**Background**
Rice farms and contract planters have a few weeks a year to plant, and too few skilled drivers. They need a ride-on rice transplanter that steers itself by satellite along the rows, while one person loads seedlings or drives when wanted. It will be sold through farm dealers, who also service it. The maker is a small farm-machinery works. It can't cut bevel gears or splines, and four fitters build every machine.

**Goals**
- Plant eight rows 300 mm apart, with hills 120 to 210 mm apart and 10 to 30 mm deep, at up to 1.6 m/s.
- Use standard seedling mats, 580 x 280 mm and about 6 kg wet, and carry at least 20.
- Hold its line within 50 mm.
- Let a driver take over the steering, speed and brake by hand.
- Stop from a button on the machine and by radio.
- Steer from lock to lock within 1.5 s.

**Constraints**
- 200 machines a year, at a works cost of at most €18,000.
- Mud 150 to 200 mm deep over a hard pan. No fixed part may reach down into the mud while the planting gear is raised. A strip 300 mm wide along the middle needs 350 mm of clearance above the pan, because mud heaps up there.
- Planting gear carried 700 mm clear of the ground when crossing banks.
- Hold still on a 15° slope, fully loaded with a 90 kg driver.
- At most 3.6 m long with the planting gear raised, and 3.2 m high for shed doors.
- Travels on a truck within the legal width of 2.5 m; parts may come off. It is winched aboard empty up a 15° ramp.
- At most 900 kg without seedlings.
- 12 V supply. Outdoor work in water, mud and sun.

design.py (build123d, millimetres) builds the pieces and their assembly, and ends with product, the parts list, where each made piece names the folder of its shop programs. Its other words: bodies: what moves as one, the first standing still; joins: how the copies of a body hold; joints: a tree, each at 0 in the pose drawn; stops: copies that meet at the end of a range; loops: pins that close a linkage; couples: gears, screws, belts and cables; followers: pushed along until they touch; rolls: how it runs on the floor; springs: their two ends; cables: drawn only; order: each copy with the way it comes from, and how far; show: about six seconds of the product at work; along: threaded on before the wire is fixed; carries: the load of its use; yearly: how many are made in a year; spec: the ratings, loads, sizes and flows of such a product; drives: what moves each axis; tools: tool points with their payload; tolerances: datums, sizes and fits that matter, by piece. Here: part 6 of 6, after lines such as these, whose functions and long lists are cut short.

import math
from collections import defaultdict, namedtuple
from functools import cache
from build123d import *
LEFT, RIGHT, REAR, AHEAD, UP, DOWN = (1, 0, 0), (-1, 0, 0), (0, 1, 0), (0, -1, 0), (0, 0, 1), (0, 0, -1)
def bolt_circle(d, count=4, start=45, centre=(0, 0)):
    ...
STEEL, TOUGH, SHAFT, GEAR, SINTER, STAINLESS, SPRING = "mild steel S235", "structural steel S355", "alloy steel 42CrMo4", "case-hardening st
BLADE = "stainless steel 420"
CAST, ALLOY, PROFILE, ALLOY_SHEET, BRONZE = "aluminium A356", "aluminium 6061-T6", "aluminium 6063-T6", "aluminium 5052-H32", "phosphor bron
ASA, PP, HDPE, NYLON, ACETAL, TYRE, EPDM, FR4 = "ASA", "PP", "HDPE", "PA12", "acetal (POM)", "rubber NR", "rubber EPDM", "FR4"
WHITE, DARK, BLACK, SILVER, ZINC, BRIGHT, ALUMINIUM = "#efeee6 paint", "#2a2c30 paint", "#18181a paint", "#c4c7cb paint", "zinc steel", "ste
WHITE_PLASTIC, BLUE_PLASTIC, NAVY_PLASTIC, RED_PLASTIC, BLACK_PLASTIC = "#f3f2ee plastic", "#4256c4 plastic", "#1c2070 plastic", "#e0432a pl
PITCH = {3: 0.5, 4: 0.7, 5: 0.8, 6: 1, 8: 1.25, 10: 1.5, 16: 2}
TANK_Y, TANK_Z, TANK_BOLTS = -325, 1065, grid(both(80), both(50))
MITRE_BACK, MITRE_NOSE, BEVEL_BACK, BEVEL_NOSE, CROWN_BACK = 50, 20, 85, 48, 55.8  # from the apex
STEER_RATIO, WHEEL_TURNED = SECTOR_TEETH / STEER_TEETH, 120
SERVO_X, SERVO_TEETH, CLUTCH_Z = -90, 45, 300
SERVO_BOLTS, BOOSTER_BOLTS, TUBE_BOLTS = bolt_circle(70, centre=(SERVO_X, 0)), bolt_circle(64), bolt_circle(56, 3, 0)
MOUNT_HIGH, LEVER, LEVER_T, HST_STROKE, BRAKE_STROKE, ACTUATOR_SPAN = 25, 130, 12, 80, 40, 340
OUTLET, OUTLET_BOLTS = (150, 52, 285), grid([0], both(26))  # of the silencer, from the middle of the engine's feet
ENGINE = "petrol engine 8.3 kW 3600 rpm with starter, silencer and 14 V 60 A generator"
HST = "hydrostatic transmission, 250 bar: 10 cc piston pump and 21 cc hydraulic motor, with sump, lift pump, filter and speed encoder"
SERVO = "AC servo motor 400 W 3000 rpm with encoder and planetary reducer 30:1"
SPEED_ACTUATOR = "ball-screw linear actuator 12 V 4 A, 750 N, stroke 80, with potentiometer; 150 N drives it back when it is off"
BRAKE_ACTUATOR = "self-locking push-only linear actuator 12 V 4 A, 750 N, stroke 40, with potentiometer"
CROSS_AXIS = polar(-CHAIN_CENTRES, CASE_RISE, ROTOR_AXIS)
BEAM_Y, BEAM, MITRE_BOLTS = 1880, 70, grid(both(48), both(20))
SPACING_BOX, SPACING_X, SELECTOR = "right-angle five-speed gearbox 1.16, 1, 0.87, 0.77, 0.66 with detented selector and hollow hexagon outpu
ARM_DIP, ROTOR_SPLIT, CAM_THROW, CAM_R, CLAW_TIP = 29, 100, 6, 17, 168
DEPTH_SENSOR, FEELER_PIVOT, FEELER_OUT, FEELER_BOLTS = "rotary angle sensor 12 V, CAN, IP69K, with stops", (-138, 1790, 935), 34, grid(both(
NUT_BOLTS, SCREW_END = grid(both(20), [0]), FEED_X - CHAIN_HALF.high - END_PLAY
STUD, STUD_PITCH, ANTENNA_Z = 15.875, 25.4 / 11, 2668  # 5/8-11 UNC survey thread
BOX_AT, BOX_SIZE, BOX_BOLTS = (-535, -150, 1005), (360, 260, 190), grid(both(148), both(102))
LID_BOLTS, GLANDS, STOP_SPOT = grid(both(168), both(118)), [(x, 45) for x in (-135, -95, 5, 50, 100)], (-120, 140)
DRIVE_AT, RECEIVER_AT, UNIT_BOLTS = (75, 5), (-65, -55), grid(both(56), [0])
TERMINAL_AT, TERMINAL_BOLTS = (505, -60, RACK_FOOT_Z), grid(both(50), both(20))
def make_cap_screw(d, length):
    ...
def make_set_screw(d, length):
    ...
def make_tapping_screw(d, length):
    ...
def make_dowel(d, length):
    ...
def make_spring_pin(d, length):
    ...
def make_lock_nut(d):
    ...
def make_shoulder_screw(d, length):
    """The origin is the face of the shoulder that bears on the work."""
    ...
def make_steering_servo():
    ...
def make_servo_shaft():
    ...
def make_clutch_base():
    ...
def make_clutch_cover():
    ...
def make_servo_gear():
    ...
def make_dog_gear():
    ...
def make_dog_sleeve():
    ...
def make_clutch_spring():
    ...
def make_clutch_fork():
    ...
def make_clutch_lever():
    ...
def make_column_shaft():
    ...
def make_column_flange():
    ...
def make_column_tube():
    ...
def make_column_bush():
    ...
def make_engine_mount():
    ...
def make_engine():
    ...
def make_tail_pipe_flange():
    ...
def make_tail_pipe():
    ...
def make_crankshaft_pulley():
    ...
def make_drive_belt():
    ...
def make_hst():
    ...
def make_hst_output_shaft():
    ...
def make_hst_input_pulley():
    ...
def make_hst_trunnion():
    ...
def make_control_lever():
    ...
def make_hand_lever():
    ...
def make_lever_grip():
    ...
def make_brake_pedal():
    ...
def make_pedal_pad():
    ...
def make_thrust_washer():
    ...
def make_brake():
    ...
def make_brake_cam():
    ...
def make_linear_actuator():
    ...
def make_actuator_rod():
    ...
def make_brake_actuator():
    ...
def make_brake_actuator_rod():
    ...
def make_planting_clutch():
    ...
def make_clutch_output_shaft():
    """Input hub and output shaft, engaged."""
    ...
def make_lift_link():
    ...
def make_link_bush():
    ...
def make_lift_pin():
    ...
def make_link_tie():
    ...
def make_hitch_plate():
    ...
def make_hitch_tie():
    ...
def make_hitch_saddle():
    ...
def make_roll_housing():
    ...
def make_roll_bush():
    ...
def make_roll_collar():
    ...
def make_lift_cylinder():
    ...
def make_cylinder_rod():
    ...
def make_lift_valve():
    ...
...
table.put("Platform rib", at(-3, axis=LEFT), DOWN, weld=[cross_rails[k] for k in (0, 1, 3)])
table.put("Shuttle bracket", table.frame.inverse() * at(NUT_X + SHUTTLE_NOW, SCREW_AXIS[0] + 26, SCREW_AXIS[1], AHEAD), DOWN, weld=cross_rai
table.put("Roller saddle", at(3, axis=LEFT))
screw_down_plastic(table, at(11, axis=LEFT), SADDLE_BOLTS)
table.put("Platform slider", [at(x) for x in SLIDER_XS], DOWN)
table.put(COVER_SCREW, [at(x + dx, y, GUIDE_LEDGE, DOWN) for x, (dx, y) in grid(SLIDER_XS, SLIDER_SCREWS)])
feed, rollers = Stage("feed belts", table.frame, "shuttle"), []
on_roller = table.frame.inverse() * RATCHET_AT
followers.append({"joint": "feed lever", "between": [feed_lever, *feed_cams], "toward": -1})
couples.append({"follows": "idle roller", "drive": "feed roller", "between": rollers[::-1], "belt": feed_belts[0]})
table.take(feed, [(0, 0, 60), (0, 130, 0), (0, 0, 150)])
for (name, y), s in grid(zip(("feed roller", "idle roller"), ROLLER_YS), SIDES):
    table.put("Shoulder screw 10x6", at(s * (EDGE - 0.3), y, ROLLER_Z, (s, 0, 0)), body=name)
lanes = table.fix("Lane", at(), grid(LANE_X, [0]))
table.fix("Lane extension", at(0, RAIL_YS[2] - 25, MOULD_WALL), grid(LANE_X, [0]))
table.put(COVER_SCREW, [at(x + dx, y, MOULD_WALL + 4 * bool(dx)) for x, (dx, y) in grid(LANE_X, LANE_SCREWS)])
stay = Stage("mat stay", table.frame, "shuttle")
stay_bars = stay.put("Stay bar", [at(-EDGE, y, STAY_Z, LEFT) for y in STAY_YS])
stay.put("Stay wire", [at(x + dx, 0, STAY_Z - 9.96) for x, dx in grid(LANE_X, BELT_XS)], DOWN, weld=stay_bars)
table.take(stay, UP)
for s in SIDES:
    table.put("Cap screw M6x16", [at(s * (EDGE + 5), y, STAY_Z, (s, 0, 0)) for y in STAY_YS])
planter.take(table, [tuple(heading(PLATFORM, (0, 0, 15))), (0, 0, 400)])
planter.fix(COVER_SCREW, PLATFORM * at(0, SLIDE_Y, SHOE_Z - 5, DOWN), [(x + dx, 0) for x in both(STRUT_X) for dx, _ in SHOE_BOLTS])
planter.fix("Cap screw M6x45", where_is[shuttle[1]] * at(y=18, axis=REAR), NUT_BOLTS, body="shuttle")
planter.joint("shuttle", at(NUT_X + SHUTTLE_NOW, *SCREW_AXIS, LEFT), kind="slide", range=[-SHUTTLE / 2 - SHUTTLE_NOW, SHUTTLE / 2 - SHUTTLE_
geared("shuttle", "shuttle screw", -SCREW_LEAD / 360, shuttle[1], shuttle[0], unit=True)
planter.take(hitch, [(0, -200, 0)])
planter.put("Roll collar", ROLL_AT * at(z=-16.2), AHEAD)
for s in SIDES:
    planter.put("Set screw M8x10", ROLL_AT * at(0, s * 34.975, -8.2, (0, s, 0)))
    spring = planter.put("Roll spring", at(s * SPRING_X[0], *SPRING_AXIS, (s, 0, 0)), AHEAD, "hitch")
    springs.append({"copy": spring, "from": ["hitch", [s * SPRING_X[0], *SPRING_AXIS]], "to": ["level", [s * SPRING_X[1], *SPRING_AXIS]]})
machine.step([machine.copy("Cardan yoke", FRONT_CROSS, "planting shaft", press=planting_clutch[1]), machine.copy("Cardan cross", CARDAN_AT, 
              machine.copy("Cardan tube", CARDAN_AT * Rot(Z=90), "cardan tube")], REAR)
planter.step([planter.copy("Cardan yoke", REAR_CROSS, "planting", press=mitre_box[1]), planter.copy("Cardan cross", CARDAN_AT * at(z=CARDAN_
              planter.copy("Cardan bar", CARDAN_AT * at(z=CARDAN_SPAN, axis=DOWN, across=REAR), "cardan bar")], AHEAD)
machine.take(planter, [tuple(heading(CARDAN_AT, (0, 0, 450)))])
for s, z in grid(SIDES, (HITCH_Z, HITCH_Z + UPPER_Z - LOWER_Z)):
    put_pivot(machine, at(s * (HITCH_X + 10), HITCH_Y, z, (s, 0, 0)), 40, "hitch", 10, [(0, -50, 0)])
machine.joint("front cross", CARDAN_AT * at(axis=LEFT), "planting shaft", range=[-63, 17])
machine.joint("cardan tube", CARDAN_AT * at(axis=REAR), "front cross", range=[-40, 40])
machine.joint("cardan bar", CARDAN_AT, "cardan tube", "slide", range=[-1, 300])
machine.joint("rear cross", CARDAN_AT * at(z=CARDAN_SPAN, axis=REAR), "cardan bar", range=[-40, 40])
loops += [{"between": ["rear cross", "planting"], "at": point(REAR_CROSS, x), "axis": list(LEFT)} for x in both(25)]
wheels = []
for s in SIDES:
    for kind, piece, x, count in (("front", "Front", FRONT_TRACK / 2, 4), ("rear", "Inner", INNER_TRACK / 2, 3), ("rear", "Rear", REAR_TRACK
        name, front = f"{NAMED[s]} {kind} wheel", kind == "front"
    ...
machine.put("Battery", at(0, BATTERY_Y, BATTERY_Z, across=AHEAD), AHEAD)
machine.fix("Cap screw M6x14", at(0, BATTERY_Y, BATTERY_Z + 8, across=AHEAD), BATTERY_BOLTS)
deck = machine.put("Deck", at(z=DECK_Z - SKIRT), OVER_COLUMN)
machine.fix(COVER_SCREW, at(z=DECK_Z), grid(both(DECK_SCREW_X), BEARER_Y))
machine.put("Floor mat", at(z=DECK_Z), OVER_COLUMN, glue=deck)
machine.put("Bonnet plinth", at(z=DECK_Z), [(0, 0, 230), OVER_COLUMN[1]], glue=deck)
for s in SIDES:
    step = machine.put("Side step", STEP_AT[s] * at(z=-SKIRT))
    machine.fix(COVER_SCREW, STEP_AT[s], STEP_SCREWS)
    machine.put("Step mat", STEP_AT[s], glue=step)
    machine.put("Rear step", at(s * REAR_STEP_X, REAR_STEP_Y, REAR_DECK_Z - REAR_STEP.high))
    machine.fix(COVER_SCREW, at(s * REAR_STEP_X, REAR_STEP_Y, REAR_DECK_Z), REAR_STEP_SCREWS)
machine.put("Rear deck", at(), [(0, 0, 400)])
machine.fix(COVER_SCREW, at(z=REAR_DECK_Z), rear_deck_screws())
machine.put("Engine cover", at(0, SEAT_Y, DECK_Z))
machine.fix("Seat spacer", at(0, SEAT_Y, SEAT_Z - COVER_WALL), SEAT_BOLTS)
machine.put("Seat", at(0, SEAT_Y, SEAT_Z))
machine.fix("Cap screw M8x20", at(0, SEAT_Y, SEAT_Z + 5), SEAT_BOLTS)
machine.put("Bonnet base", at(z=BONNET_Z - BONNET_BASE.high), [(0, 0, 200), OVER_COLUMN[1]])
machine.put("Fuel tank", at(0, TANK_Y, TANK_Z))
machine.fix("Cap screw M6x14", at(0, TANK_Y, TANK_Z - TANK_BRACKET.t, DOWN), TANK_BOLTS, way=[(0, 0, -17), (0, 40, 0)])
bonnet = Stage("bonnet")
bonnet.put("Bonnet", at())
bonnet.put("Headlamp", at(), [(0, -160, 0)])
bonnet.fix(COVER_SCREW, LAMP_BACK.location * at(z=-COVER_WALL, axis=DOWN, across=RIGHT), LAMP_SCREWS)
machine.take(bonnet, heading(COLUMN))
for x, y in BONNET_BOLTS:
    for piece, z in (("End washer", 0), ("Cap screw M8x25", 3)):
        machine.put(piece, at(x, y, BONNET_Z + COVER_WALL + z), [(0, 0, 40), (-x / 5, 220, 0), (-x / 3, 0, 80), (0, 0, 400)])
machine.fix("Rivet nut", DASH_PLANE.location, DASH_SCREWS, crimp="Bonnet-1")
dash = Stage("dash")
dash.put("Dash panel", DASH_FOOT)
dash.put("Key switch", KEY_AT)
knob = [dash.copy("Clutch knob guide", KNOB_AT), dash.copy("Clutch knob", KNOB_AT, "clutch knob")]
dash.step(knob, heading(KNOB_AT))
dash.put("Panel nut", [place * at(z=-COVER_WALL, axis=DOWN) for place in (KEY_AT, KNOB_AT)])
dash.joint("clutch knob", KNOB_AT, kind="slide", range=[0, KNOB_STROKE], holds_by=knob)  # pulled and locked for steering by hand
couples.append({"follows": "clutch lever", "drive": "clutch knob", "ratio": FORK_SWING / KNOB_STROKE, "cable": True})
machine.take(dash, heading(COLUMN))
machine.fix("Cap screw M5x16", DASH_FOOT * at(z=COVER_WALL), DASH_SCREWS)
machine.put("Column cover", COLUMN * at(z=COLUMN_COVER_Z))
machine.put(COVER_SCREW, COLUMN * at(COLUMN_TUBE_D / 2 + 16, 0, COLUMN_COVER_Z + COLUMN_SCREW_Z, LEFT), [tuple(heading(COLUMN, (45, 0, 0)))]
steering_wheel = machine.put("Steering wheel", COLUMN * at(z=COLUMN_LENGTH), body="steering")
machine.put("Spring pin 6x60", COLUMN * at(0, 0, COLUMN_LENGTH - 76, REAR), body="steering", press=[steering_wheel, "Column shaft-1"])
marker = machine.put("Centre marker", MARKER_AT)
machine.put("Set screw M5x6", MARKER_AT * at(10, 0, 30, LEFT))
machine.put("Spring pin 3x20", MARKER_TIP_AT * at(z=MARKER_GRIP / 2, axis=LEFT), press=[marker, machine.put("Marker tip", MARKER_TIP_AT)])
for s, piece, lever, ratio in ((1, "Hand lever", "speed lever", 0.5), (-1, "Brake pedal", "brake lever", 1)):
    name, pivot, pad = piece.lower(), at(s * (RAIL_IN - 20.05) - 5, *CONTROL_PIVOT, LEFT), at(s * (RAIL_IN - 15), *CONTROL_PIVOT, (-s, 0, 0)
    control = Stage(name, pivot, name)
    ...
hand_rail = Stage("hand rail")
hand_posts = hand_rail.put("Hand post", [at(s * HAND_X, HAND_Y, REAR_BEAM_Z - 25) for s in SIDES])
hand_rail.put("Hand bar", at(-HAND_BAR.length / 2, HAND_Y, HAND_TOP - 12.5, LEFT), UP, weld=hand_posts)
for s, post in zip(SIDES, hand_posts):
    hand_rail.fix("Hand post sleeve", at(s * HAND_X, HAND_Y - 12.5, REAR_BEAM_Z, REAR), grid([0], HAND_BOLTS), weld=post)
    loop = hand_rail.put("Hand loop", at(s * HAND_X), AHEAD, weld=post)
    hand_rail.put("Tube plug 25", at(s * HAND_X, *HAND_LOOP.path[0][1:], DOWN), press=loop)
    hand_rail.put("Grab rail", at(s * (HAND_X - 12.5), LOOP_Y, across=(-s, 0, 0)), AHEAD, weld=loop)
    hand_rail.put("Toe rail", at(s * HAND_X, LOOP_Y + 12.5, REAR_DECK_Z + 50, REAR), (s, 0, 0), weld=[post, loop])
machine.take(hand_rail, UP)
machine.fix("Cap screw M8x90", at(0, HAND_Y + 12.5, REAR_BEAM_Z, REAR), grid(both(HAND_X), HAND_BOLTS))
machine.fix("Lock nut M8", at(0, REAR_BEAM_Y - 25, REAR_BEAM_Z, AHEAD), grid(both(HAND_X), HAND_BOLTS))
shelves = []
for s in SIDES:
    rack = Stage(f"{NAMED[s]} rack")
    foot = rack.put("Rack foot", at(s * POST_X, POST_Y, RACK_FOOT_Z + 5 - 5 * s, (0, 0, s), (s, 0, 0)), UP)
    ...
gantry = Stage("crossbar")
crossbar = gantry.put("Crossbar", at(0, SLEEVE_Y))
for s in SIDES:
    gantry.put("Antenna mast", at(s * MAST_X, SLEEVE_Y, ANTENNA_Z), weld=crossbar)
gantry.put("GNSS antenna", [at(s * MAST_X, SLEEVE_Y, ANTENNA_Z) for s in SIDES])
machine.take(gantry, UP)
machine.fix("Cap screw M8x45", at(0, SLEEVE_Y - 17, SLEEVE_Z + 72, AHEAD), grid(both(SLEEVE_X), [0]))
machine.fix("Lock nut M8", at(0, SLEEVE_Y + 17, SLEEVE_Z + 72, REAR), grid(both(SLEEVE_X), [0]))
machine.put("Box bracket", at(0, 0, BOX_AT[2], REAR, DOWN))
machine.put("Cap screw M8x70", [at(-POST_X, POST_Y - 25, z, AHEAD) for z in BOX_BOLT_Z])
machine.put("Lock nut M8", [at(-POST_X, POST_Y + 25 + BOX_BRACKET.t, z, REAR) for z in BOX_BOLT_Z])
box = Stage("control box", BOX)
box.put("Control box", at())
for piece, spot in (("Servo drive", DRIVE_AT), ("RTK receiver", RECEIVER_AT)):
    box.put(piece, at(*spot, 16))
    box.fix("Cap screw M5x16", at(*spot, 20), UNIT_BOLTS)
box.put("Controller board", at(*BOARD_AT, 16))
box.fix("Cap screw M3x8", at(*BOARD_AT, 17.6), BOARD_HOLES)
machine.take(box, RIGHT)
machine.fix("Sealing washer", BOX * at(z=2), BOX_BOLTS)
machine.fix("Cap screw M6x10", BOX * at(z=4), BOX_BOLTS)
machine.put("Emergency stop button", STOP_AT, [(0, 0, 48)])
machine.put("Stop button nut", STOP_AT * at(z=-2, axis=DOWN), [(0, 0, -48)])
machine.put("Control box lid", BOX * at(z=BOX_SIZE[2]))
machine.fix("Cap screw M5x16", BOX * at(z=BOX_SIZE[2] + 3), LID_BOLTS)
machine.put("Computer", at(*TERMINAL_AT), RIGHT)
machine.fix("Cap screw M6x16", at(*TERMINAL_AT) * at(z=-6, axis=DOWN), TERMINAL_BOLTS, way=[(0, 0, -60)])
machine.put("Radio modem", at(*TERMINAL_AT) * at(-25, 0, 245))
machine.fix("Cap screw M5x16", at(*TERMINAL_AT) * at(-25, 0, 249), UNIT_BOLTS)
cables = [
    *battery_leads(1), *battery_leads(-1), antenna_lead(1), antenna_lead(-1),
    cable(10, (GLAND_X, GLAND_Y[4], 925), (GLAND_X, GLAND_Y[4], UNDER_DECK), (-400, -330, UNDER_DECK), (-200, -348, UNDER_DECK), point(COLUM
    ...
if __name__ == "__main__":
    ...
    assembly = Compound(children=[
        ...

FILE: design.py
        *copies("Steering servo", make_steering_servo()),  # Steering servo
        *copies("Servo shaft", make_servo_shaft()),  # Servo shaft
        *copies("Clutch base", make_clutch_base()),  # Clutch base
        *copies("Clutch cover", make_clutch_cover()),  # Clutch cover
        *copies("Servo gear", make_servo_gear()),  # Servo gear
        *copies("Dog gear", make_dog_gear()),  # Dog gear
        *copies("Dog sleeve", make_dog_sleeve()),  # Dog sleeve
        *copies("Clutch spring", make_clutch_spring()),  # Clutch spring
        *copies("Clutch fork", make_clutch_fork()),  # Clutch fork
        *copies("Clutch lever", make_clutch_lever()),  # Clutch lever
        *copies("Column shaft", make_column_shaft()),  # Column shaft
        *copies("Column flange", make_column_flange()),  # Column flange
        *copies("Column tube", make_column_tube()),  # Column tube
        *copies("Column bush", make_column_bush()),  # Column bush
        *copies("Engine mount", make_engine_mount()),  # Engine mount
        *copies("Engine", make_engine()),  # Engine
        *copies("Tail pipe flange", make_tail_pipe_flange()),  # Tail pipe flange
        *copies("Tail pipe", make_tail_pipe()),  # Tail pipe
        *copies("Crankshaft pulley", make_crankshaft_pulley()),  # Crankshaft pulley
        *copies("Drive belt", make_drive_belt()),  # Drive belt
        *copies("HST", make_hst()),  # HST
        *copies("HST output shaft", make_hst_output_shaft()),  # HST output shaft
        *copies("HST input pulley", make_hst_input_pulley()),  # HST input pulley
        *copies("HST trunnion", make_hst_trunnion()),  # HST trunnion
        *copies("Control lever", make_control_lever()),  # Control lever
        *copies("Hand lever", make_hand_lever()),  # Hand lever
        *copies("Lever grip", make_lever_grip()),  # Lever grip
        *copies("Brake pedal", make_brake_pedal()),  # Brake pedal
        *copies("Pedal pad", make_pedal_pad()),  # Pedal pad
        *copies("Thrust washer", make_thrust_washer()),  # Thrust washer
        *copies("Brake", make_brake()),  # Brake
        *copies("Brake cam", make_brake_cam()),  # Brake cam
        *copies("Linear actuator", make_linear_actuator()),  # Linear actuator
        *copies("Actuator rod", make_actuator_rod()),  # Actuator rod
        *copies("Brake actuator", make_brake_actuator()),  # Brake actuator
        *copies("Brake actuator rod", make_brake_actuator_rod()),  # Brake actuator rod
        *copies("Planting clutch", make_planting_clutch()),  # Planting clutch
        *copies("Clutch output shaft", make_clutch_output_shaft()),  # Clutch output shaft
        *copies("Lift link", make_lift_link()),  # Lift link
        *copies("Link bush", make_link_bush()),  # Link bush
        *copies("Lift pin", make_lift_pin()),  # Lift pin
        *copies("Link tie", make_link_tie()),  # Link tie
        *copies("Hitch plate", make_hitch_plate()),  # Hitch plate
        *copies("Hitch tie", make_hitch_tie()),  # Hitch tie
        *copies("Hitch saddle", make_hitch_saddle()),  # Hitch saddle
        *copies("Roll housing", make_roll_housing()),  # Roll housing
        *copies("Roll bush", make_roll_bush()),  # Roll bush
        *copies("Roll collar", make_roll_collar()),  # Roll collar
        *copies("Lift cylinder", make_lift_cylinder()),  # Lift cylinder
        *copies("Cylinder rod", make_cylinder_rod()),  # Cylinder rod
        *copies("Lift valve", make_lift_valve()),  # Lift valve
        *copies("Cardan yoke", make_cardan_yoke()),  # Cardan yoke
        *copies("Cardan cross", make_cardan_cross()),  # Cardan cross
        *copies("Cardan tube", make_cardan_tube()),  # Cardan tube
        *copies("Cardan bar", make_cardan_bar()),  # Cardan bar
        *copies("Planter beam", make_planter_beam()),  # Planter beam
        *copies("Trunnion", make_trunnion()),  # Trunnion
        *copies("Case cheek", make_case_cheek()),  # Case cheek
        *copies("Feed cheek", make_feed_cheek()),  # Feed cheek
        *copies("Platform strut", make_platform_strut()),  # Platform strut
        *copies("Shoe bracket", make_shoe_bracket()),  # Shoe bracket
        *copies("Slide shoe", make_slide_shoe()),  # Slide shoe
        *copies("Guide bracket", make_guide_bracket()),  # Guide bracket
        *copies("Guide rail", make_guide_rail()),  # Guide rail
        *copies("Guide rail end", make_guide_rail_end()),  # Guide rail end
        *copies("Guide splice", make_guide_splice()),  # Guide splice
        *copies("Strut plate", make_strut_plate()),  # Strut plate
        *copies("Spring tab", make_spring_tab()),  # Spring tab
        *copies("Roll spring", make_roll_spring()),  # Roll spring
        *copies("Beam sleeve", make_beam_sleeve()),  # Beam sleeve
        *copies("Tube plug 16", make_tube_plug_16()),  # Tube plug 16
        *copies("Tube plug 25", make_tube_plug_25()),  # Tube plug 25
        *copies("Line marker", make_line_marker()),  # Line marker
        *copies("Float plate", make_float_plate()),  # Float plate
        *copies("Float hanger", make_float_hanger()),  # Float hanger
        *copies("Float", make_float()),  # Float
        *copies("Float sleeve", make_float_sleeve()),  # Float sleeve
        *copies("Wide washer M8", make_wide_washer_m8()),  # Wide washer M8
        *copies("Wide washer M6", make_wide_washer_m6()),  # Wide washer M6
        *copies("Button screw M8x30", make_button_screw_m8x30()),  # Button screw M8x30
        *copies("Depth sensor tab", make_depth_sensor_tab()),  # Depth sensor tab
        *copies("Depth sensor", make_depth_sensor()),  # Depth sensor
        *copies("Depth sensor hub", make_depth_sensor_hub()),  # Depth sensor hub
        *copies("Feeler rod", make_feeler_rod()),  # Feeler rod
        *copies("Feeler skid", make_feeler_skid()),  # Feeler skid
        *copies("Mitre box", make_mitre_box()),  # Mitre box
        *copies("Mitre box input", make_mitre_box_input()),  # Mitre box input
        *copies("Mitre box output", make_mitre_box_output()),  # Mitre box output
        *copies("Spacing selector", make_spacing_selector()),  # Spacing selector
        *copies("Cross shaft", make_cross_shaft()),  # Cross shaft
        *copies("Rotor shaft", make_rotor_shaft()),  # Rotor shaft
        *copies("Chain case half", make_chain_case_half()),  # Chain case half
        *copies("Small sprocket", make_small_sprocket()),  # Small sprocket
        *copies("Large sprocket", make_large_sprocket()),  # Large sprocket
        *copies("Chain", make_chain()),  # Chain
        *copies("Rotary case", make_rotary_case()),  # Rotary case
        *copies("Rotary case back", make_rotary_case_back()),  # Rotary case back
        *copies("Sun gear", make_sun_gear()),  # Sun gear
        *copies("Idler gear", make_idler_gear()),  # Idler gear
        *copies("Planet gear", make_planet_gear()),  # Planet gear
        *copies("Sun sleeve", make_sun_sleeve()),  # Sun sleeve
        *copies("Flange screw M6x16", make_flange_screw_m6x16()),  # Flange screw M6x16
        *copies("Planet shaft", make_planet_shaft()),  # Planet shaft
        *copies("Cam sleeve", make_cam_sleeve()),  # Cam sleeve
        *copies("Planet bush", make_planet_bush()),  # Planet bush
        *copies("Planting arm", make_planting_arm()),  # Planting arm
        *copies("Arm seal", make_arm_seal()),  # Arm seal
        *copies("Rod seal", make_rod_seal()),  # Rod seal
        *copies("Arm cap", make_arm_cap()),  # Arm cap
        *copies("Push rod", make_push_rod()),  # Push rod
        *copies("Tappet", make_tappet()),  # Tappet
        *copies("Push rod spring", make_push_rod_spring()),  # Push rod spring
        *copies("Claw", make_claw()),  # Claw
        *copies("Shuttle screw", make_shuttle_screw()),  # Shuttle screw
        *copies("Shuttle nut", make_shuttle_nut()),  # Shuttle nut
        *copies("Screw bearing", make_screw_bearing()),  # Screw bearing
        *copies("Shuttle bracket", make_shuttle_bracket()),  # Shuttle bracket
        *copies("Platform rib", make_platform_rib()),  # Platform rib
        *copies("Roller saddle", make_roller_saddle()),  # Roller saddle
        *copies("Platform slider", make_platform_slider()),  # Platform slider
        *copies("Lower rail", make_lower_rail()),  # Lower rail
        *copies("Middle rail", make_middle_rail()),  # Middle rail
        *copies("Top rail", make_top_rail()),  # Top rail
        *copies("Slide rail", make_slide_rail()),  # Slide rail
        *copies("Platform side", make_platform_side()),  # Platform side
        *copies("Lane", make_lane()),  # Lane
        *copies("Lane extension", make_lane_extension()),  # Lane extension
        *copies("Feed roller", make_feed_roller()),  # Feed roller
        *copies("Roller plug", make_roller_plug()),  # Roller plug
        *copies("Feed belt", make_feed_belt()),  # Feed belt

        *copies("Feed ratchet hub", make_feed_ratchet_hub()),  # Feed ratchet hub
        *copies("Feed ratchet ring", make_feed_ratchet_ring()),  # Feed ratchet ring
        *copies("Feed lever", make_feed_lever()),  # Feed lever
        *copies("Feed cam", make_feed_cam()),  # Feed cam
        *copies("Stay bar", make_stay_bar()),  # Stay bar
        *copies("Stay wire", make_stay_wire()),  # Stay wire
        *copies("Deck", make_deck()),  # Deck
        *copies("Floor mat", make_floor_mat()),  # Floor mat
        *copies("Side step", make_side_step()),  # Side step
        *copies("Step mat", make_step_mat()),  # Step mat
        *copies("Rear step", make_rear_step()),  # Rear step
        *copies("Rear deck", make_rear_deck()),  # Rear deck
        *copies("Engine cover", make_engine_cover()),  # Engine cover
        *copies("Seat spacer", make_seat_spacer()),  # Seat spacer
        *copies("Seat", make_seat()),  # Seat
        *copies("Bonnet plinth", make_bonnet_plinth()),  # Bonnet plinth
        *copies("Bonnet base", make_bonnet_base()),  # Bonnet base
        *copies("Bonnet", make_bonnet()),  # Bonnet
        *copies("Headlamp", make_headlamp()),  # Headlamp
        *copies("Dash panel", make_dash_panel()),  # Dash panel
        *copies("Rivet nut", make_rivet_nut()),  # Rivet nut
        *copies("Key switch", make_key_switch()),  # Key switch
        *copies("Clutch knob guide", make_clutch_knob_guide()),  # Clutch knob guide
        *copies("Clutch knob", make_clutch_knob()),  # Clutch knob
        *copies("Panel nut", make_panel_nut()),  # Panel nut
        *copies("Column cover", make_column_cover()),  # Column cover
        *copies("Steering wheel", make_steering_wheel()),  # Steering wheel
        *copies("Hand post", make_hand_post()),  # Hand post
        *copies("Hand post sleeve", make_hand_post_sleeve()),  # Hand post sleeve
        *copies("Hand bar", make_hand_bar()),  # Hand bar
        *copies("Hand loop", make_hand_loop()),  # Hand loop
        *copies("Grab rail", make_grab_rail()),  # Grab rail
        *copies("Toe rail", make_toe_rail()),  # Toe rail
        *copies("Rack foot", make_rack_foot()),  # Rack foot
        *copies("Rack upright", make_rack_upright()),  # Rack upright
        *copies("Rack head", make_rack_head()),  # Rack head
        *copies("Rack plate", make_rack_plate()),  # Rack plate
        *copies("Shelf arm", make_shelf_arm()),  # Shelf arm
        *copies("Shelf", make_shelf()),  # Shelf
        *copies("Seedling mat", make_seedling_mat()),  # Seedling mat
        *copies("Rack crank", make_rack_crank()),  # Rack crank
        *copies("Crossbar sleeve", make_crossbar_sleeve()),  # Crossbar sleeve
        *copies("Crossbar", make_crossbar()),  # Crossbar
        *copies("Antenna mast", make_antenna_mast()),  # Antenna mast
        *copies("GNSS antenna", make_gnss_antenna()),  # GNSS antenna
        *copies("Battery", make_battery()),  # Battery
        *copies("Fuel tank", make_fuel_tank()),  # Fuel tank
        *copies("Attitude sensor", make_attitude_sensor()),  # Attitude sensor
        *copies("Box bracket", make_box_bracket()),  # Box bracket
        *copies("Control box", make_control_box()),  # Control box
        *copies("Sealing washer", make_sealing_washer()),  # Sealing washer
        *copies("Control box lid", make_control_box_lid()),  # Control box lid
        *copies("Emergency stop button", make_emergency_stop_button()),  # Emergency stop button
        *copies("Stop button nut", make_stop_button_nut()),  # Stop button nut
        *copies("Servo drive", make_servo_drive()),  # Servo drive
        *copies("RTK receiver", make_rtk_receiver()),  # RTK receiver
        *copies("Controller board", make_controller_board()),  # Controller board
        *copies("Terminal plate", make_terminal_plate()),  # Terminal plate
        *copies("Computer", make_computer()),  # Computer
        *copies("Radio modem", make_radio_modem()),  # Radio modem
        *copies("Cap screw M3x8", make_cap_screw(3, 8)),  # Cap screw M3x8
        *copies("Cap screw M4x8", make_cap_screw(4, 8)),  # Cap screw M4x8
        *copies("Cap screw M5x16", make_cap_screw(5, 16)),  # Cap screw M5x16
        *copies("Cap screw M6x10", make_cap_screw(6, 10)),  # Cap screw M6x10
        *copies("Cap screw M6x12", make_cap_screw(6, 12)),  # Cap screw M6x12
        *copies("Cap screw M6x14", make_cap_screw(6, 14)),  # Cap screw M6x14
        *copies("Cap screw M6x16", make_cap_screw(6, 16)),  # Cap screw M6x16
        *copies("Cap screw M6x20", make_cap_screw(6, 20)),  # Cap screw M6x20
        *copies("Cap screw M6x25", make_cap_screw(6, 25)),  # Cap screw M6x25
        *copies("Cap screw M6x45", make_cap_screw(6, 45)),  # Cap screw M6x45
        *copies("Cap screw M8x16", make_cap_screw(8, 16)),  # Cap screw M8x16
        *copies("Cap screw M8x20", make_cap_screw(8, 20)),  # Cap screw M8x20
        *copies("Cap screw M8x25", make_cap_screw(8, 25)),  # Cap screw M8x25
        *copies("Cap screw M8x30", make_cap_screw(8, 30)),  # Cap screw M8x30
        *copies("Cap screw M8x45", make_cap_screw(8, 45)),  # Cap screw M8x45
        *copies("Cap screw M8x50", make_cap_screw(8, 50)),  # Cap screw M8x50
        *copies("Cap screw M8x60", make_cap_screw(8, 60)),  # Cap screw M8x60
        *copies("Cap screw M8x70", make_cap_screw(8, 70)),  # Cap screw M8x70
        *copies("Cap screw M8x85", make_cap_screw(8, 85)),  # Cap screw M8x85
        *copies("Cap screw M8x90", make_cap_screw(8, 90)),  # Cap screw M8x90
        *copies("Cap screw M10x20", make_cap_screw(10, 20)),  # Cap screw M10x20
        *copies("Cap screw M10x30", make_cap_screw(10, 30)),  # Cap screw M10x30
        *copies("Cap screw M10x45", make_cap_screw(10, 45)),  # Cap screw M10x45
        *copies("Cap screw M10x110", make_cap_screw(10, 110)),  # Cap screw M10x110
        *copies("Dowel 5x20", make_dowel(5, 20)),  # Dowel 5x20
        *copies("Dowel 6x10", make_dowel(6, 10)),  # Dowel 6x10
        *copies("Dowel 10x32", make_dowel(10, 32)),  # Dowel 10x32
        *copies("Lock nut M8", make_lock_nut(8)),  # Lock nut M8
        *copies("Lock nut M16", make_lock_nut(16)),  # Lock nut M16
        *copies("Set screw M5x6", make_set_screw(5, 6)),  # Set screw M5x6
        *copies("Set screw M6x8", make_set_screw(6, 8)),  # Set screw M6x8
        *copies("Set screw M8x10", make_set_screw(8, 10)),  # Set screw M8x10
        *copies("Shoulder screw 10x6", make_shoulder_screw(10, 6)),  # Shoulder screw 10x6
        *copies("Shoulder screw 10x12", make_shoulder_screw(10, 12)),  # Shoulder screw 10x12
        *copies("Shoulder screw 10x20", make_shoulder_screw(10, 20)),  # Shoulder screw 10x20
        *copies("Shoulder screw 20x40", make_shoulder_screw(20, 40)),  # Shoulder screw 20x40
        *copies("Spring pin 3x14", make_spring_pin(3, 14)),  # Spring pin 3x14
        *copies("Spring pin 3x20", make_spring_pin(3, 20)),  # Spring pin 3x20
        *copies("Spring pin 4x14", make_spring_pin(4, 14)),  # Spring pin 4x14
        *copies("Spring pin 5x22", make_spring_pin(5, 22)),  # Spring pin 5x22
        *copies("Spring pin 6x24", make_spring_pin(6, 24)),  # Spring pin 6x24
        *copies("Spring pin 6x30", make_spring_pin(6, 30)),  # Spring pin 6x30
        *copies("Spring pin 6x60", make_spring_pin(6, 60)),  # Spring pin 6x60
        *copies("Spring pin 8x50", make_spring_pin(8, 50)),  # Spring pin 8x50
        *copies("Spring pin 10x65", make_spring_pin(10, 65)),  # Spring pin 10x65
        *copies("Spring pin 12x40", make_spring_pin(12, 40)),  # Spring pin 12x40
        *copies("Tapping screw 4.8x16", make_tapping_screw(4.8, 16)),  # Tapping screw 4.8x16
    ])

product = {
    "name": "Autonomous eight-row ride-on rice transplanter",
    "yearly": 200,
    "pieces": {
        "Frame rail": made("frame_rail", TOUGH, DARK),
        "Cross member": made("cross_member", STEEL, DARK),
        "Deck bearer": made("deck_bearer", STEEL, DARK),
        "Floor joist": made("floor_joist", TOUGH, DARK),
        "Half joist": made("half_joist", TOUGH, DARK),
        "Rail sleeve": made("rail_sleeve", STEEL, DARK),
        "Post sleeve": made("post_sleeve", STEEL, WHITE),
        "Outrigger": made("outrigger", TOUGH, WHITE),
        "Front outrigger": made("front_outrigger", TOUGH, WHITE),
        "Step stringer": made("step_stringer", STEEL, WHITE),
        "Rear post": made("rear_post", STEEL, DARK),
        "Rear beam": made("rear_beam", TOUGH, WHITE),
        "Rear stringer": made("rear_stringer", STEEL, WHITE),
        "Ladder side": made("ladder_side", STEEL, WHITE),
        "Ladder rung": made("ladder_rung", STEEL, WHITE),
        "Stirrup": made("stirrup", STEEL, WHITE),
        "Stirrup tread": made("stirrup_tread", STEEL, WHITE),
        "Pivot pad": made("pivot_pad", STEEL, DARK),
        "Actuator boss": made("actuator_boss", TOUGH, DARK),
        "Cable stop": made("cable_stop", STEEL, DARK),
        "Axle post": made("axle_post", TOUGH, DARK),
        "Axle foot": made("axle_foot", TOUGH, DARK),
        "Axle hanger": made("axle_hanger", TOUGH, DARK),
        "Engine plate": made("engine_plate", STEEL, DARK),
        "Seat hoop": made("seat_hoop", STEEL, DARK),
        "Battery tray": made("battery_tray", STEEL, DARK),
        "Tank bracket": made("tank_bracket", STEEL, DARK),
        "Bonnet post": made("bonnet_post", STEEL, DARK),
        "Sensor plate": made("sensor_plate", STEEL, DARK),
        "Steering bracket": made("steering_bracket", TOUGH, DARK),
        "Clutch bracket": made("clutch_bracket", STEEL, DARK),
        "HST bracket": made("hst_bracket", STEEL, DARK),
        "Brake bracket": made("brake_bracket", STEEL, DARK),
        "Valve plate": made("valve_plate", STEEL, DARK),
        "Tower plate": made("tower_plate", TOUGH, DARK),
        "Tower stub": made("tower_stub", TOUGH, DARK),
        "Cylinder beam": made("cylinder_beam", TOUGH, DARK),
        "Cylinder lug": made("cylinder_lug", TOUGH, DARK),
        "Cylinder nut lug": made("cylinder_nut_lug", TOUGH, DARK),
        "Rack beam": made("rack_beam", TOUGH, WHITE),
        "Rack post": made("rack_post", TOUGH, WHITE),
        "Post brace": made("post_brace", STEEL, WHITE),
        "Post cap": made("post_cap", STEEL, WHITE),
        "Post housing": made("post_housing", STEEL, WHITE),
        "Guard plate": made("guard_plate", STEEL, WHITE),
        "Guard tube": made("guard_tube", STEEL, WHITE),
        "Guard hoop": made("guard_hoop", STEEL, WHITE),
        "Tow eye": made("tow_eye", STEEL, WHITE),
        "Marker socket": made("marker_socket", STEEL, BLACK),
        "Centre marker": made("centre_marker", STEEL, BLACK),
        "Marker tip": made("marker_tip", ACETAL, RED_PLASTIC),
        "Bearing 17 outer ring": bought("sealed hexagon-bore ball bearing 17 x 47 x 14", material="bearing steel 100Cr6"),
        "Bearing 17 inner ring": bought("sealed hexagon-bore ball bearing 17 x 47 x 14", material="bearing steel 100Cr6"),
        "Bearing 22 outer ring": bought("sealed hexagon-bore ball bearing 22 x 52 x 15", material="bearing steel 100Cr6"),
        "Bearing 22 inner ring": bought("sealed hexagon-bore ball bearing 22 x 52 x 15", material="bearing steel 100Cr6"),
        "Bearing 38 outer ring": bought("sealed hexagon-bore ball bearing 38 x 85 x 19", material="bearing steel 100Cr6"),
        "Bearing 38 inner ring": bought("sealed hexagon-bore ball bearing 38 x 85 x 19", material="bearing steel 100Cr6"),
        "Bearing 6806 outer ring": bought("ball bearing 6806-2RS 30 x 42 x 7", material="bearing steel 100Cr6"),
        "Bearing 6806 inner ring": bought("ball bearing 6806-2RS 30 x 42 x 7", material="bearing steel 100Cr6"),
        "Bearing 6913 outer ring": bought("ball bearing 6913-2RS 65 x 90 x 13", material="bearing steel 100Cr6"),
        "Bearing 6913 inner ring": bought("ball bearing 6913-2RS 65 x 90 x 13", material="bearing steel 100Cr6"),
        "Sealing cap": bought("NBR end cover 52 x 7", "black rubber", 20),
        "Deep sealing cap": bought("NBR-coated steel end cap 52 x 14", "black rubber", 30),
        "Mitre gear": bought("stock mitre gear module 3, 20 teeth, case-hardened, hexagon bore 22", material=GEAR, threads=hub_thread(MITRE_BACK)),
        "Bevel pinion": bought("stock bevel pinion module 3, 15 teeth, case-hardened, hexagon bore 22", material=GEAR, threads=hub_thread(BEVEL_BACK)),
        "Crown wheel": bought("stock bevel wheel module 3, 45 teeth, case-hardened, hexagon bore 22", material=GEAR, threads=hub_thread(CROWN_BACK)),
        "Pinion": made("pinion", GEAR, BRIGHT),
        "Reduction gear": made("reduction_gear", GEAR, BRIGHT),
        "Axle gear": made("axle_gear", GEAR, BRIGHT),
        "Final gear": made("final_gear", GEAR, BRIGHT),
        "Differential": bought("limited-slip differential cartridge, hexagon 22 outputs", BRIGHT, 2600),
        "Rear differential": bought("limited-slip differential with bevel wheel module 3, 45 teeth, case-hardened, hexagon 22 outputs", BRIGHT, 3600, material=GEAR),
        "Mitre spacer": made("mitre_spacer", STEEL, BRIGHT),
        "Gear spacer": made("gear_spacer", STEEL, BRIGHT),
        "Crown spacer": made("crown_spacer", STEEL, BRIGHT),
        "Wheel spacer": made("wheel_spacer", STEEL, ZINC),
        "Axle washer": made("axle_washer", STEEL, ZINC),
        "Gearbox shaft": made("gearbox_shaft", SHAFT, "blackened steel"),
        "Brake shaft": made("brake_shaft", SHAFT, "blackened steel"),
        "Half shaft": made("half_shaft", SHAFT, "blackened steel"),
        "Kingpin shaft": made("kingpin_shaft", SHAFT, "blackened steel"),
        "Front wheel shaft": made("front_wheel_shaft", SHAFT, "blackened steel"),
        "Propeller shaft": made("propeller_shaft", SHAFT, "blackened steel"),
        "Planting shaft": made("planting_shaft", SHAFT, "blackened steel"),
        "Rear half shaft": made("rear_half_shaft", SHAFT, "blackened steel"),
        "Rear wheel shaft": made("rear_wheel_shaft", SHAFT, "blackened steel"),
        "Gearbox case": made("gearbox_case", CAST, ALUMINIUM),
        "Gearbox cover": made("gearbox_cover", CAST, ALUMINIUM),
        "Bearing carrier": made("bearing_carrier", ALLOY, ALUMINIUM),
        "Rear axle case": made("rear_axle_case", CAST, ALUMINIUM),
        "Rear axle cover": made("rear_axle_cover", CAST, ALUMINIUM),
        "Final drive half": made("final_drive_half", CAST, DARK),
        "Front axle tube": made("front_axle_tube", CAST, DARK),
        "Rear axle tube": made("rear_axle_tube", CAST, DARK),
        "Kingpin head": made("kingpin_head", CAST, DARK),
        "Kingpin cap": made("kingpin_cap", ALLOY, ALUMINIUM),
        "Swivel spacer": made("swivel_spacer", STEEL, BRIGHT),
        "Circlip": bought("circlip DIN 471 65 x 2.5", "blackened steel", material=SPRING, flexible=True),
        "Knuckle": made("knuckle", CAST, DARK),
        "Knuckle cover": made("knuckle_cover", ALLOY, DARK),
        "Knuckle arm": made("knuckle_arm", TOUGH, DARK),
        "Front hub": made("front_hub", TOUGH, BLACK),
        "Rear hub": made("rear_hub", TOUGH, BLACK),
        "Front wheel disc": made("front_wheel_disc", STEEL, BLACK),
        "Rear wheel web": made("rear_wheel_web", STEEL, BLACK),
        "Front spoke": made("front_spoke", TOUGH, BLACK),
        "Rear spoke": made("rear_spoke", TOUGH, BLACK),
        "Inner spoke": made("inner_spoke", TOUGH, BLACK),
        "Front rim": made("front_rim", STEEL, BLACK),
        "Rear rim": made("rear_rim", TOUGH, BLACK),
        "Inner rim": made("inner_rim", TOUGH, BLACK),
        "Front tyre": made("front_tyre", TYRE, "black rubber"),
        "Rear tyre": made("rear_tyre", TYRE, "black rubber"),
        "Inner tyre": made("inner_tyre", TYRE, "black rubber"),
        "Steering case half": made("steering_case_half", CAST, DARK),
        "Steering pinion": made("steering_pinion", SHAFT, BRIGHT),
        "Steering sector": made("steering_sector", SHAFT, BRIGHT),
        "Steering shaft": made("steering_shaft", SHAFT, BRIGHT),
        "Magnet screw": bought("flanged magnet screw M8 for the angle encoder", "stainless steel", material=STAINLESS, threads=[{"male": True, "d": 8, "pitch": PITCH[8], "from": [0, 0, 0], "to": [0, 0, -12]}]),
        "Sector spacer": made("sector_spacer", STEEL, BRIGHT),
        "Steering arm": made("steering_arm", SHAFT, DARK),
        "End washer": bought("washer DIN 440 M8, 28 x 3", ZINC, material=STEEL),
        "Angle sensor": bought("contactless steering angle encoder, 5 V, IP67", BLACK_PLASTIC, 180),
        "Tie rod": made("tie_rod", SHAFT, BLACK),
        "Rod end ball": bought("rod end M10 with wide inner ring", ZINC, material=SHAFT),
        "Rod end": bought("rod end M10 with wide inner ring", ZINC, material=SHAFT, threads=[{"male": True, "d": 10, "pitch": 1.5, "from": [0, 0, 30], "to": [0, 0, 48]}]),
        "Steering booster": bought("hydraulic steering booster (torque generator)", DARK, 6000, threads=female(6, at(z=CLUTCH_Z), BOOSTER_BOLTS, 14)),
        "Booster shaft": bought("hydraulic steering booster (torque generator)", BRIGHT, 1500),
        "Steering servo": bought(SERVO, BLACK, 2700, threads=female(5, at(), bolt_circle(70), 14)),
        "Servo shaft": bought(SERVO, material=SHAFT),
        "Clutch base": made("clutch_base", ALLOY, ALUMINIUM),
        "Clutch cover": made("clutch_cover", ALLOY, ALUMINIUM),
        "Servo gear": made("servo_gear", SHAFT, BRIGHT),
        "Dog gear": made("dog_gear", SHAFT, BRIGHT),
        "Dog sleeve": made("dog_sleeve", SHAFT, BRIGHT),
        "Clutch spring": made("clutch_spring", SPRING, BRIGHT),
        "Clutch fork": made("clutch_fork", STEEL, BRIGHT),
        "Clutch lever": made("clutch_lever", STEEL, ZINC),
        "Column shaft": made("column_shaft", TOUGH, BRIGHT),
        "Column flange": made("column_flange", STEEL, DARK),
        "Column tube": made("column_tube", STEEL, DARK),
        "Column bush": made("column_bush", ACETAL, BLACK_PLASTIC),
        "Engine mount": bought("rubber mount 40 x 25, M8 female both ends", "black rubber", 80, threads=female(8, at(z=MOUNT_HIGH), [(0, 0)], 11) + female(8, FLIP, [(0, 0)], 11)),
        "Engine": bought(ENGINE, "#4a4c50 paint", 36000, threads=female(8, at(*OUTLET, REAR), OUTLET_BOLTS, 12)),
        "Tail pipe flange": made("tail_pipe_flange", STAINLESS, "stainless steel"),
        "Tail pipe": made("tail_pipe", STAINLESS, "stainless steel"),
        "Crankshaft pulley": bought(ENGINE, material=SHAFT),
        "Drive belt": bought("cogged V-belt XPA", "black rubber", 150, material="rubber CR"),
        "HST": bought(HST, "#55585c paint", material="cast iron"),
        "HST output shaft": bought(HST, material=SHAFT),
        "HST input pulley": bought(HST, BRIGHT, 1500),
        "HST trunnion": bought(HST, material=SHAFT, threads=female(8, at(z=LEVER_T), [(0, 0)], 18)),
        "Control lever": made("control_lever", TOUGH, ZINC),
        "Hand lever": made("hand_lever", TOUGH, BLACK),
        "Lever grip": bought("push-on lever grip for flat bar 18 x 10", RED_PLASTIC, 70),
        "Brake pedal": made("brake_pedal", TOUGH, BLACK),
        "Pedal pad": made("pedal_pad", STEEL, BLACK),
        "Thrust washer": bought("polymer thrust washer 10 x 20 x 1.5", BLACK_PLASTIC, material=ACETAL),
        "Brake": bought("wet disc brake 120 N m, ball ramp", "#55585c paint", 2200),
        "Brake cam": bought("wet disc brake 120 N m, ball ramp", material=SHAFT, threads=female(8, at(z=LEVER_T), [(0, 0)], 18)),
        "Linear actuator": bought(SPEED_ACTUATOR, "#b9bcc0 paint", 1100),
        "Actuator rod": bought(SPEED_ACTUATOR, BRIGHT, 200),
        "Brake actuator": bought(BRAKE_ACTUATOR, "#b9bcc0 paint", 1100),
        "Brake actuator rod": bought(BRAKE_ACTUATOR, BRIGHT, 200),
        "Planting clutch": bought("electromagnetic clutch 12 V 3 A, 120 N m, with torque limiter", "#55585c paint", 2400),
        "Clutch output shaft": bought("electromagnetic clutch 12 V 3 A, 120 N m, with torque limiter", material=SHAFT),
        "Lift link": made("lift_link", TOUGH, DARK),
        "Link bush": made("link_bush", TOUGH, DARK),
        "Lift pin": made("lift_pin", SHAFT, "blackened steel"),
        "Link tie": made("link_tie", TOUGH, DARK),
        "Hitch plate": made("hitch_plate", TOUGH, DARK),
        "Hitch tie": made("hitch_tie", STEEL, DARK),
        "Hitch saddle": made("hitch_saddle", TOUGH, DARK),
        "Roll housing": made("roll_housing", TOUGH, DARK),
        "Roll bush": made("roll_bush", BRONZE, "bronze"),
        "Roll collar": made("roll_collar", STEEL, ZINC),
        "Lift cylinder": bought("hydraulic cylinder, bore 56, stroke 140, 120 bar, with stroke potentiometer", BLACK, 4200),
        "Cylinder rod": bought("hydraulic cylinder, bore 56, stroke 140, 120 bar, with stroke potentiometer", "chrome", 1900),
        "Lift valve": bought("lift valve with lock valve and electric push rod 12 V 3 A with position sensor", "#55585c paint", 2200),
        "Cardan yoke": bought("telescopic cardan shaft", BLACK, material=SHAFT),
        "Cardan cross": bought("telescopic cardan shaft", BRIGHT, 120),
        "Cardan tube": bought("telescopic cardan shaft", BLACK, 1500),
        "Cardan bar": bought("telescopic cardan shaft", BRIGHT, 1400),
        "Planter beam": made("planter_beam", TOUGH, WHITE),
        "Trunnion": made("trunnion", TOUGH, WHITE),
        "Case cheek": made("case_cheek", STEEL, WHITE),
        "Feed cheek": made("feed_cheek", STEEL, WHITE),
        "Platform strut": made("platform_strut", TOUGH, WHITE),
        "Shoe bracket": made("shoe_bracket", STEEL, WHITE),
        "Slide shoe": made("slide_shoe", ACETAL, WHITE_PLASTIC),
        "Guide bracket": made("guide_bracket", STEEL, WHITE),
        "Guide rail": made("guide_rail", PROFILE, ALUMINIUM),
        "Guide rail end": made("guide_rail_end", PROFILE, ALUMINIUM),
        "Guide splice": made("guide_splice", STEEL, ZINC),
        "Strut plate": made("strut_plate", STEEL, WHITE),
        "Spring tab": made("spring_tab", STEEL, WHITE),
        "Roll spring": made("roll_spring", SPRING, BRIGHT),
        "Beam sleeve": made("beam_sleeve", STEEL, DARK),
        "Tube plug 16": bought("ribbed plug for 16 mm tube", BLACK_PLASTIC, material=HDPE),
        "Tube plug 25": bought("ribbed plug for 25 mm tube", BLACK_PLASTIC, material=HDPE),
        "Line marker": made("line_marker", STEEL, WHITE),
        "Float plate": made("float_plate", STEEL, WHITE),
        "Float hanger": made("float_hanger", STEEL, ZINC),
        "Float": made("float", HDPE, WHITE_PLASTIC),
        "Float sleeve": made("float_sleeve", STAINLESS, "stainless steel"),
        "Wide washer M8": bought("washer ISO 7093 M8, 24 x 2", ZINC, material=STEEL),
        "Wide washer M6": bought("washer ISO 7093 M6, 18 x 1.6", ZINC, material=STEEL),
        "Button screw M8x30": bought("ISO7380 M8x30", ZINC),
        "Depth sensor tab": made("depth_sensor_tab", STEEL, WHITE),
        "Depth sensor": bought(DEPTH_SENSOR, BLACK_PLASTIC, 120),
        "Depth sensor hub": bought(DEPTH_SENSOR, "stainless steel", material=STAINLESS, threads=female(5, at(z=FEELER_OUT + 9), [(0, 0)], 6)),
        "Feeler rod": made("feeler_rod", STAINLESS, "stainless steel"),
        "Feeler skid": made("feeler_skid", STAINLESS, "stainless steel"),
        "Mitre box": bought(SPACING_BOX, ALUMINIUM, 6000, threads=female(8, at(0, BEAM_Y + BEAM / 2 - CROSS_AXIS[0], 0, AHEAD), MITRE_BOLTS, 20)),
        "Mitre box input": bought(SPACING_BOX, BRIGHT, 1300),
        "Mitre box output": bought(SPACING_BOX, BRIGHT, 600),
        "Spacing selector": bought(SPACING_BOX, ZINC, 80),
        "Cross shaft": made("cross_shaft", SHAFT, "blackened steel"),
        "Rotor shaft": made("rotor_shaft", SHAFT, "blackened steel"),
        "Chain case half": made("chain_case_half", CAST, ALUMINIUM),
        "Small sprocket": bought("sprocket 06B, 12 teeth, hardened, hexagon bore 17", material=GEAR),
        "Large sprocket": bought("sprocket 06B, 15 teeth, hardened, hexagon bore 17", material=GEAR),
        "Chain": bought("roller chain 06B, 84 links", "blackened steel", 330),
        "Rotary case": made("rotary_case", CAST, ALUMINIUM),
        "Rotary case back": made("rotary_case_back", CAST, ALUMINIUM),
        "Sun gear": made("sun_gear", SINTER, BRIGHT),
        "Idler gear": made("idler_gear", SINTER, BRIGHT),
        "Planet gear": made("planet_gear", SINTER, BRIGHT),
        "Sun sleeve": made("sun_sleeve", TOUGH, ZINC),
        "Flange screw M6x16": bought("serrated flange screw DIN 6921 M6 x 16", ZINC, material=SHAFT, threads=[{"male": True, "d": 6, "pitch": PITCH[6], "from": [0, 0, 0], "to": [0, 0, -16]}]),
        "Planet shaft": made("planet_shaft", SHAFT, BRIGHT),
        "Cam sleeve": made("cam_sleeve", SINTER, BRIGHT),
        "Planet bush": bought("sintered bronze bush 14 x 22 x 20", "bronze", material=BRONZE),
        "Planting arm": made("planting_arm", CAST, ALUMINIUM),
        "Arm seal": bought("NBR lip seal 50 x 58 x 4", "black rubber", 5),
        "Rod seal": bought("NBR wiper seal 8 x 12 x 3", "black rubber", 1),
        "Arm cap": bought("ribbed sealing plug for a 16 mm bore", RED_PLASTIC, material=HDPE),
        "Push rod": made("push_rod", STAINLESS, "stainless steel"),
        "Tappet": made("tappet", BRONZE, "bronze"),
        "Push rod spring": made("push_rod_spring", STAINLESS, "stainless steel"),
        "Claw": made("claw", BLADE, "stainless steel"),
        "Shuttle screw": bought("self-reversing lead screw 24 x 28 with follower nut", BRIGHT, 1500, threads=female(8, at(z=SCREW_END, axis=DOWN), [(0, 0)], 16)),
        "Shuttle nut": bought("self-reversing lead screw 24 x 28 with follower nut", "bronze", 450),
        "Screw bearing": made("screw_bearing", ACETAL, BLACK_PLASTIC),
        "Shuttle bracket": made("shuttle_bracket", ALLOY_SHEET, ALUMINIUM),
        "Platform rib": made("platform_rib", ALLOY_SHEET, ALUMINIUM),
        "Roller saddle": made("roller_saddle", ACETAL, BLACK_PLASTIC),
        "Platform slider": made("platform_slider", ACETAL, WHITE_PLASTIC),
        "Lower rail": made("lower_rail", PROFILE, ALUMINIUM),
        "Middle rail": made("middle_rail", PROFILE, ALUMINIUM),
        "Top rail": made("top_rail", PROFILE, ALUMINIUM),
        "Slide rail": made("slide_rail", PROFILE, ALUMINIUM),
        "Platform side": made("platform_side", ALLOY_SHEET, ALUMINIUM),
        "Lane": made("lane", PP, "#d9d2c4 plastic"),
        "Lane extension": made("lane_extension", PP, NAVY_PLASTIC),
        "Feed roller": made("feed_roller", PROFILE, ALUMINIUM),
        "Roller plug": made("roller_plug", ALLOY, ALUMINIUM),
        "Feed belt": bought("studded rubber feed belt 96 x 700", "black rubber", 330, material=EPDM),
        "Feed ratchet hub": bought("one-way clutch with return spring and stops, bore 50", material=GEAR),
        "Feed ratchet ring": bought("one-way clutch with return spring and stops, bore 50", material=GEAR),
        "Feed lever": made("feed_lever", STEEL, ZINC),
        "Feed cam": made("feed_cam", STEEL, ZINC),
        "Stay bar": made("stay_bar", STEEL, SILVER),
        "Stay wire": made("stay_wire", STEEL, SILVER),
        "Deck": made("deck", ASA, WHITE_PLASTIC),
        "Floor mat": made("floor_mat", EPDM, "#5b5fc0 rubber"),
        "Side step": made("side_step", ASA, WHITE_PLASTIC),
        "Step mat": made("step_mat", EPDM, "#5b5fc0 rubber"),
        "Rear step": made("rear_step", ASA, WHITE_PLASTIC),
        "Rear deck": made("rear_deck", ASA, WHITE_PLASTIC),
        "Engine cover": made("engine_cover", ASA, WHITE_PLASTIC),
        "Seat spacer": bought("thick washer DIN 7349 M8, 21 x 4", ZINC, material=STEEL),
        "Seat": bought("tractor pan seat, vinyl over foam, with base plate", "#6d6f73 plastic", 6500),
        "Bonnet plinth": made("bonnet_plinth", ASA, WHITE_PLASTIC),
        "Bonnet base": made("bonnet_base", ASA, BLUE_PLASTIC),
        "Bonnet": made("bonnet", HDPE, WHITE_PLASTIC),
        "Headlamp": bought("twin headlamp 12 V 2 x 25 W", "#d9dde2 plastic", 700, material="PC"),
        "Dash panel": made("dash_panel", ASA, "#7484e0 plastic"),
        "Rivet nut": bought("blind rivet nut M5 for plastics", ZINC, material=STEEL, threads=female(5, at(z=0.9), [(0, 0)], 13.9)),
        "Key switch": bought("key switch off-run-start 12 V 15 A, 19 mm, IP65", BLACK_PLASTIC, 70, threads=[{"male": True, "d": 19, "pitch": 1, "from": [0, 0, 0], "to": [0, 0, -14]}]),
        "Clutch knob guide": bought("twist-lock pull knob with wire, stroke 10", ZINC, 40, threads=[{"male": True, "d": 19, "pitch": 1, "from": [0, 0, 0], "to": [0, 0, -14]}]),
        "Clutch knob": bought("twist-lock pull knob with wire, stroke 10", BLACK_PLASTIC, 30),
        "Panel nut": bought("ring nut M19 x 1", BLACK_PLASTIC, 3, threads=[{"male": False, "d": 19, "pitch": 1, "from": [0, 0, 0], "to": [0, 0, 6]}]),
        "Column cover": made("column_cover", NYLON, NAVY_PLASTIC),
        "Steering wheel": bought("steering wheel 370 mm, polyurethane on steel", BLACK_PLASTIC, 1400),
        "Hand post": made("hand_post", TOUGH, WHITE),
        "Hand post sleeve": made("hand_post_sleeve", STEEL, WHITE),
        "Hand bar": made("hand_bar", STEEL, WHITE),
        "Hand loop": made("hand_loop", TOUGH, WHITE),
        "Grab rail": made("grab_rail", STEEL, WHITE),
        "Toe rail": made("toe_rail", STEEL, WHITE),
        "Rack foot": made("rack_foot", TOUGH, WHITE),
        "Rack upright": made("rack_upright", TOUGH, WHITE),
        "Rack head": made("rack_head", STEEL, WHITE),
        "Rack plate": made("rack_plate", STEEL, WHITE),
        "Shelf arm": made("shelf_arm", STEEL, WHITE),
        "Shelf": made("shelf", PP, WHITE_PLASTIC),
        "Seedling mat": bought("rice seedling mat 580 x 280", "#4f8a1c plastic", 5000, prop=True),
        "Rack crank": made("rack_crank", STEEL, WHITE),
        "Crossbar sleeve": made("crossbar_sleeve", STEEL, WHITE),
        "Crossbar": made("crossbar", STEEL, WHITE),
        "Antenna mast": made("antenna_mast", STEEL, WHITE),
        "GNSS antenna": bought("RTK GNSS survey antenna, 5/8-11, TNC", WHITE_PLASTIC, 450, threads=[{"male": False, "d": STUD, "pitch": STUD_PITCH, "from": [0, 0, 0], "to": [0, 0, 24]}]),
        "Battery": bought("lead battery 12 V 45 Ah with hold-down feet and an 80 A fused terminal", BLACK_PLASTIC, 12000),
        "Fuel tank": bought("fuel tank 9 L with filler neck, vented cap and tap", BLACK_PLASTIC, 1600, material=HDPE, threads=female(6, FLIP, TANK_BOLTS, 12)),
        "Attitude sensor": bought("attitude sensor (IMU) 12 V, CAN, IP67", ALUMINIUM, 300),
        "Box bracket": made("box_bracket", STEEL, WHITE),
        "Control box": bought("aluminium enclosure IP66 360 x 260 x 200 with vent and cable glands", "#e4e6e4 paint", 3200, material=ALLOY_SHEET, threads=female(5, at(z=BOX_SIZE[2]), LID_BOLTS, 16) + female(5, at(z=16), box_inserts()[0], 13) + female(3, at(z=16), box_inserts()[1], 10)),
        "Sealing washer": bought("bonded sealing washer M6", ZINC, material=STEEL),
        "Control box lid": bought("lid of the enclosure, with gasket", "#e4e6e4 paint", 700, material=ALLOY_SHEET),
        "Emergency stop button": bought("emergency stop button 22 mm, two normally closed contacts", RED_PLASTIC, 60, threads=[{"male": True, "d": 22, "pitch": 1, "from": [0, 0, 0], "to": [0, 0, -45]}]),
        "Stop button nut": bought("ring nut M22 x 1", BLACK_PLASTIC, 3, threads=[{"male": False, "d": 22, "pitch": 1, "from": [0, 0, 0], "to": [0, 0, 6]}]),
        "Servo drive": bought("servo drive 400 W with 12 V 45 A inverter, main relay and contactor", BLACK_PLASTIC, 1800),
        "RTK receiver": bought("dual-antenna RTK GNSS receiver 12 V 4 W, CAN", ALUMINIUM, 600),
        "Controller board": made("controller_board", FR4, "green plastic"),
        "Terminal plate": made("terminal_plate", STEEL, WHITE),
        "Computer": bought("on-board computer with display, 12 V 25 W, CAN, IP66", WHITE_PLASTIC, 2500, threads=female(6, FLIP, TERMINAL_BOLTS, 12) + female(5, at(-25, 0, 245), UNIT_BOLTS, 14)),
        "Radio modem": bought("radio modem for RTK corrections and remote stop, 12 V 3 W", "#3c9cd0 plastic", 400),
        "Cap screw M3x8": cap_screw(3, 8),
        "Cap screw M4x8": cap_screw(4, 8),
        "Cap screw M5x16": cap_screw(5, 16),
        "Cap screw M6x10": cap_screw(6, 10),
        "Cap screw M6x12": cap_screw(6, 12),
        "Cap screw M6x14": cap_screw(6, 14),
        "Cap screw M6x16": cap_screw(6, 16),
        "Cap screw M6x20": cap_screw(6, 20),
        "Cap screw M6x25": cap_screw(6, 25),
        "Cap screw M6x45": cap_screw(6, 45),
        "Cap screw M8x16": cap_screw(8, 16),
        "Cap screw M8x20": cap_screw(8, 20),
        "Cap screw M8x25": cap_screw(8, 25),
        "Cap screw M8x30": cap_screw(8, 30),
        "Cap screw M8x45": cap_screw(8, 45),
        "Cap screw M8x50": cap_screw(8, 50),
        "Cap screw M8x60": cap_screw(8, 60),
        "Cap screw M8x70": cap_screw(8, 70),
        "Cap screw M8x85": cap_screw(8, 85),
        "Cap screw M8x90": cap_screw(8, 90),
        "Cap screw M10x20": cap_screw(10, 20),
        "Cap screw M10x30": cap_screw(10, 30),
        "Cap screw M10x45": cap_screw(10, 45),
        "Cap screw M10x110": cap_screw(10, 110),
        "Dowel 5x20": dowel(5, 20),
        "Dowel 6x10": dowel(6, 10),
        "Dowel 10x32": dowel(10, 32),
        "Lock nut M8": lock_nut(8),
        "Lock nut M16": lock_nut(16),
        "Set screw M5x6": set_screw(5, 6),
        "Set screw M6x8": set_screw(6, 8),
        "Set screw M8x10": set_screw(8, 10),
        "Shoulder screw 10x6": shoulder_screw(10, 6),
        "Shoulder screw 10x12": shoulder_screw(10, 12),
        "Shoulder screw 10x20": shoulder_screw(10, 20),
        "Shoulder screw 20x40": shoulder_screw(20, 40),
        "Spring pin 3x14": spring_pin(3, 14),
        "Spring pin 3x20": spring_pin(3, 20),
        "Spring pin 4x14": spring_pin(4, 14),
        "Spring pin 5x22": spring_pin(5, 22),
        "Spring pin 6x24": spring_pin(6, 24),
        "Spring pin 6x30": spring_pin(6, 30),
        "Spring pin 6x60": spring_pin(6, 60),
        "Spring pin 8x50": spring_pin(8, 50),
        "Spring pin 10x65": spring_pin(10, 65),
        "Spring pin 12x40": spring_pin(12, 40),
        "Tapping screw 4.8x16": tapping_screw(4.8, 16),
    },

    "bodies": dict(bodies),
    "joins": joins,
    "joints": joints,
    "stops": stops,
    "loops": loops,
    "couples": couples,
    "followers": followers,
    "springs": springs,
    "cables": cables,
    "rolls": {"along": list(AHEAD), "wheels": wheels, "driven_by": "left rear wheel"},
    "drives": [
        {"joint": "left rear wheel", "by": ["HST-1", "HST output shaft-1"], "rated": 1700, "peak": 2600, "speed": 193, "brake": True},
        {"joint": "steering", "by": servo, "rated": 38, "peak": 100, "speed": 600},
        {"joint": "speed", "by": speed_actuator, "rated": 750, "peak": 1000, "speed": 18},
        {"joint": "brake", "by": brake_actuator, "rated": 750, "peak": 1000, "speed": 18, "brake": True},
        {"joint": "lift", "by": ram, "rated": 2300, "peak": 2900, "speed": 24, "brake": True},
    ],
    "tools": [{"on": claws[0], "at": point(where_is[claws[0]], CLAW_TIP - 3, 6, 0.5), "payload_kg": 0.02}],
    "carries": [{"on": shelves, "newtons": 480}, {"on": lanes, "newtons": 950}, {"on": ["Seat-1"], "newtons": 900}],
    "tolerances": {"together": [["Gearbox case", "Gearbox cover"], ["Rear axle case", "Rear axle cover"], ["Rotary case", "Rotary case back"]]},
    "order": machine.steps,
    "show": [
        {"move": {"steering": -450}, "seconds": 0.9},
        {"move": {"steering": -WHEEL_TURNED}, "seconds": 0.8},
        {"move": {"lift": LIFT_RANGE[0], "speed": 30, "level": 0}, "seconds": 1.6},
        {"move": {"lift": LIFT_RANGE[0], "level": 0, "left rear wheel": 134, "engine": 3600}, "seconds": 3, "steady": True},
        {"move": {"lift": 0, "speed": 0, "brake": 30, "level": 0}, "seconds": 1.4},
    ],
    "spec": {"grams": 790000, "volts": 12, "use": "vehicle, outdoor, wet"},
}
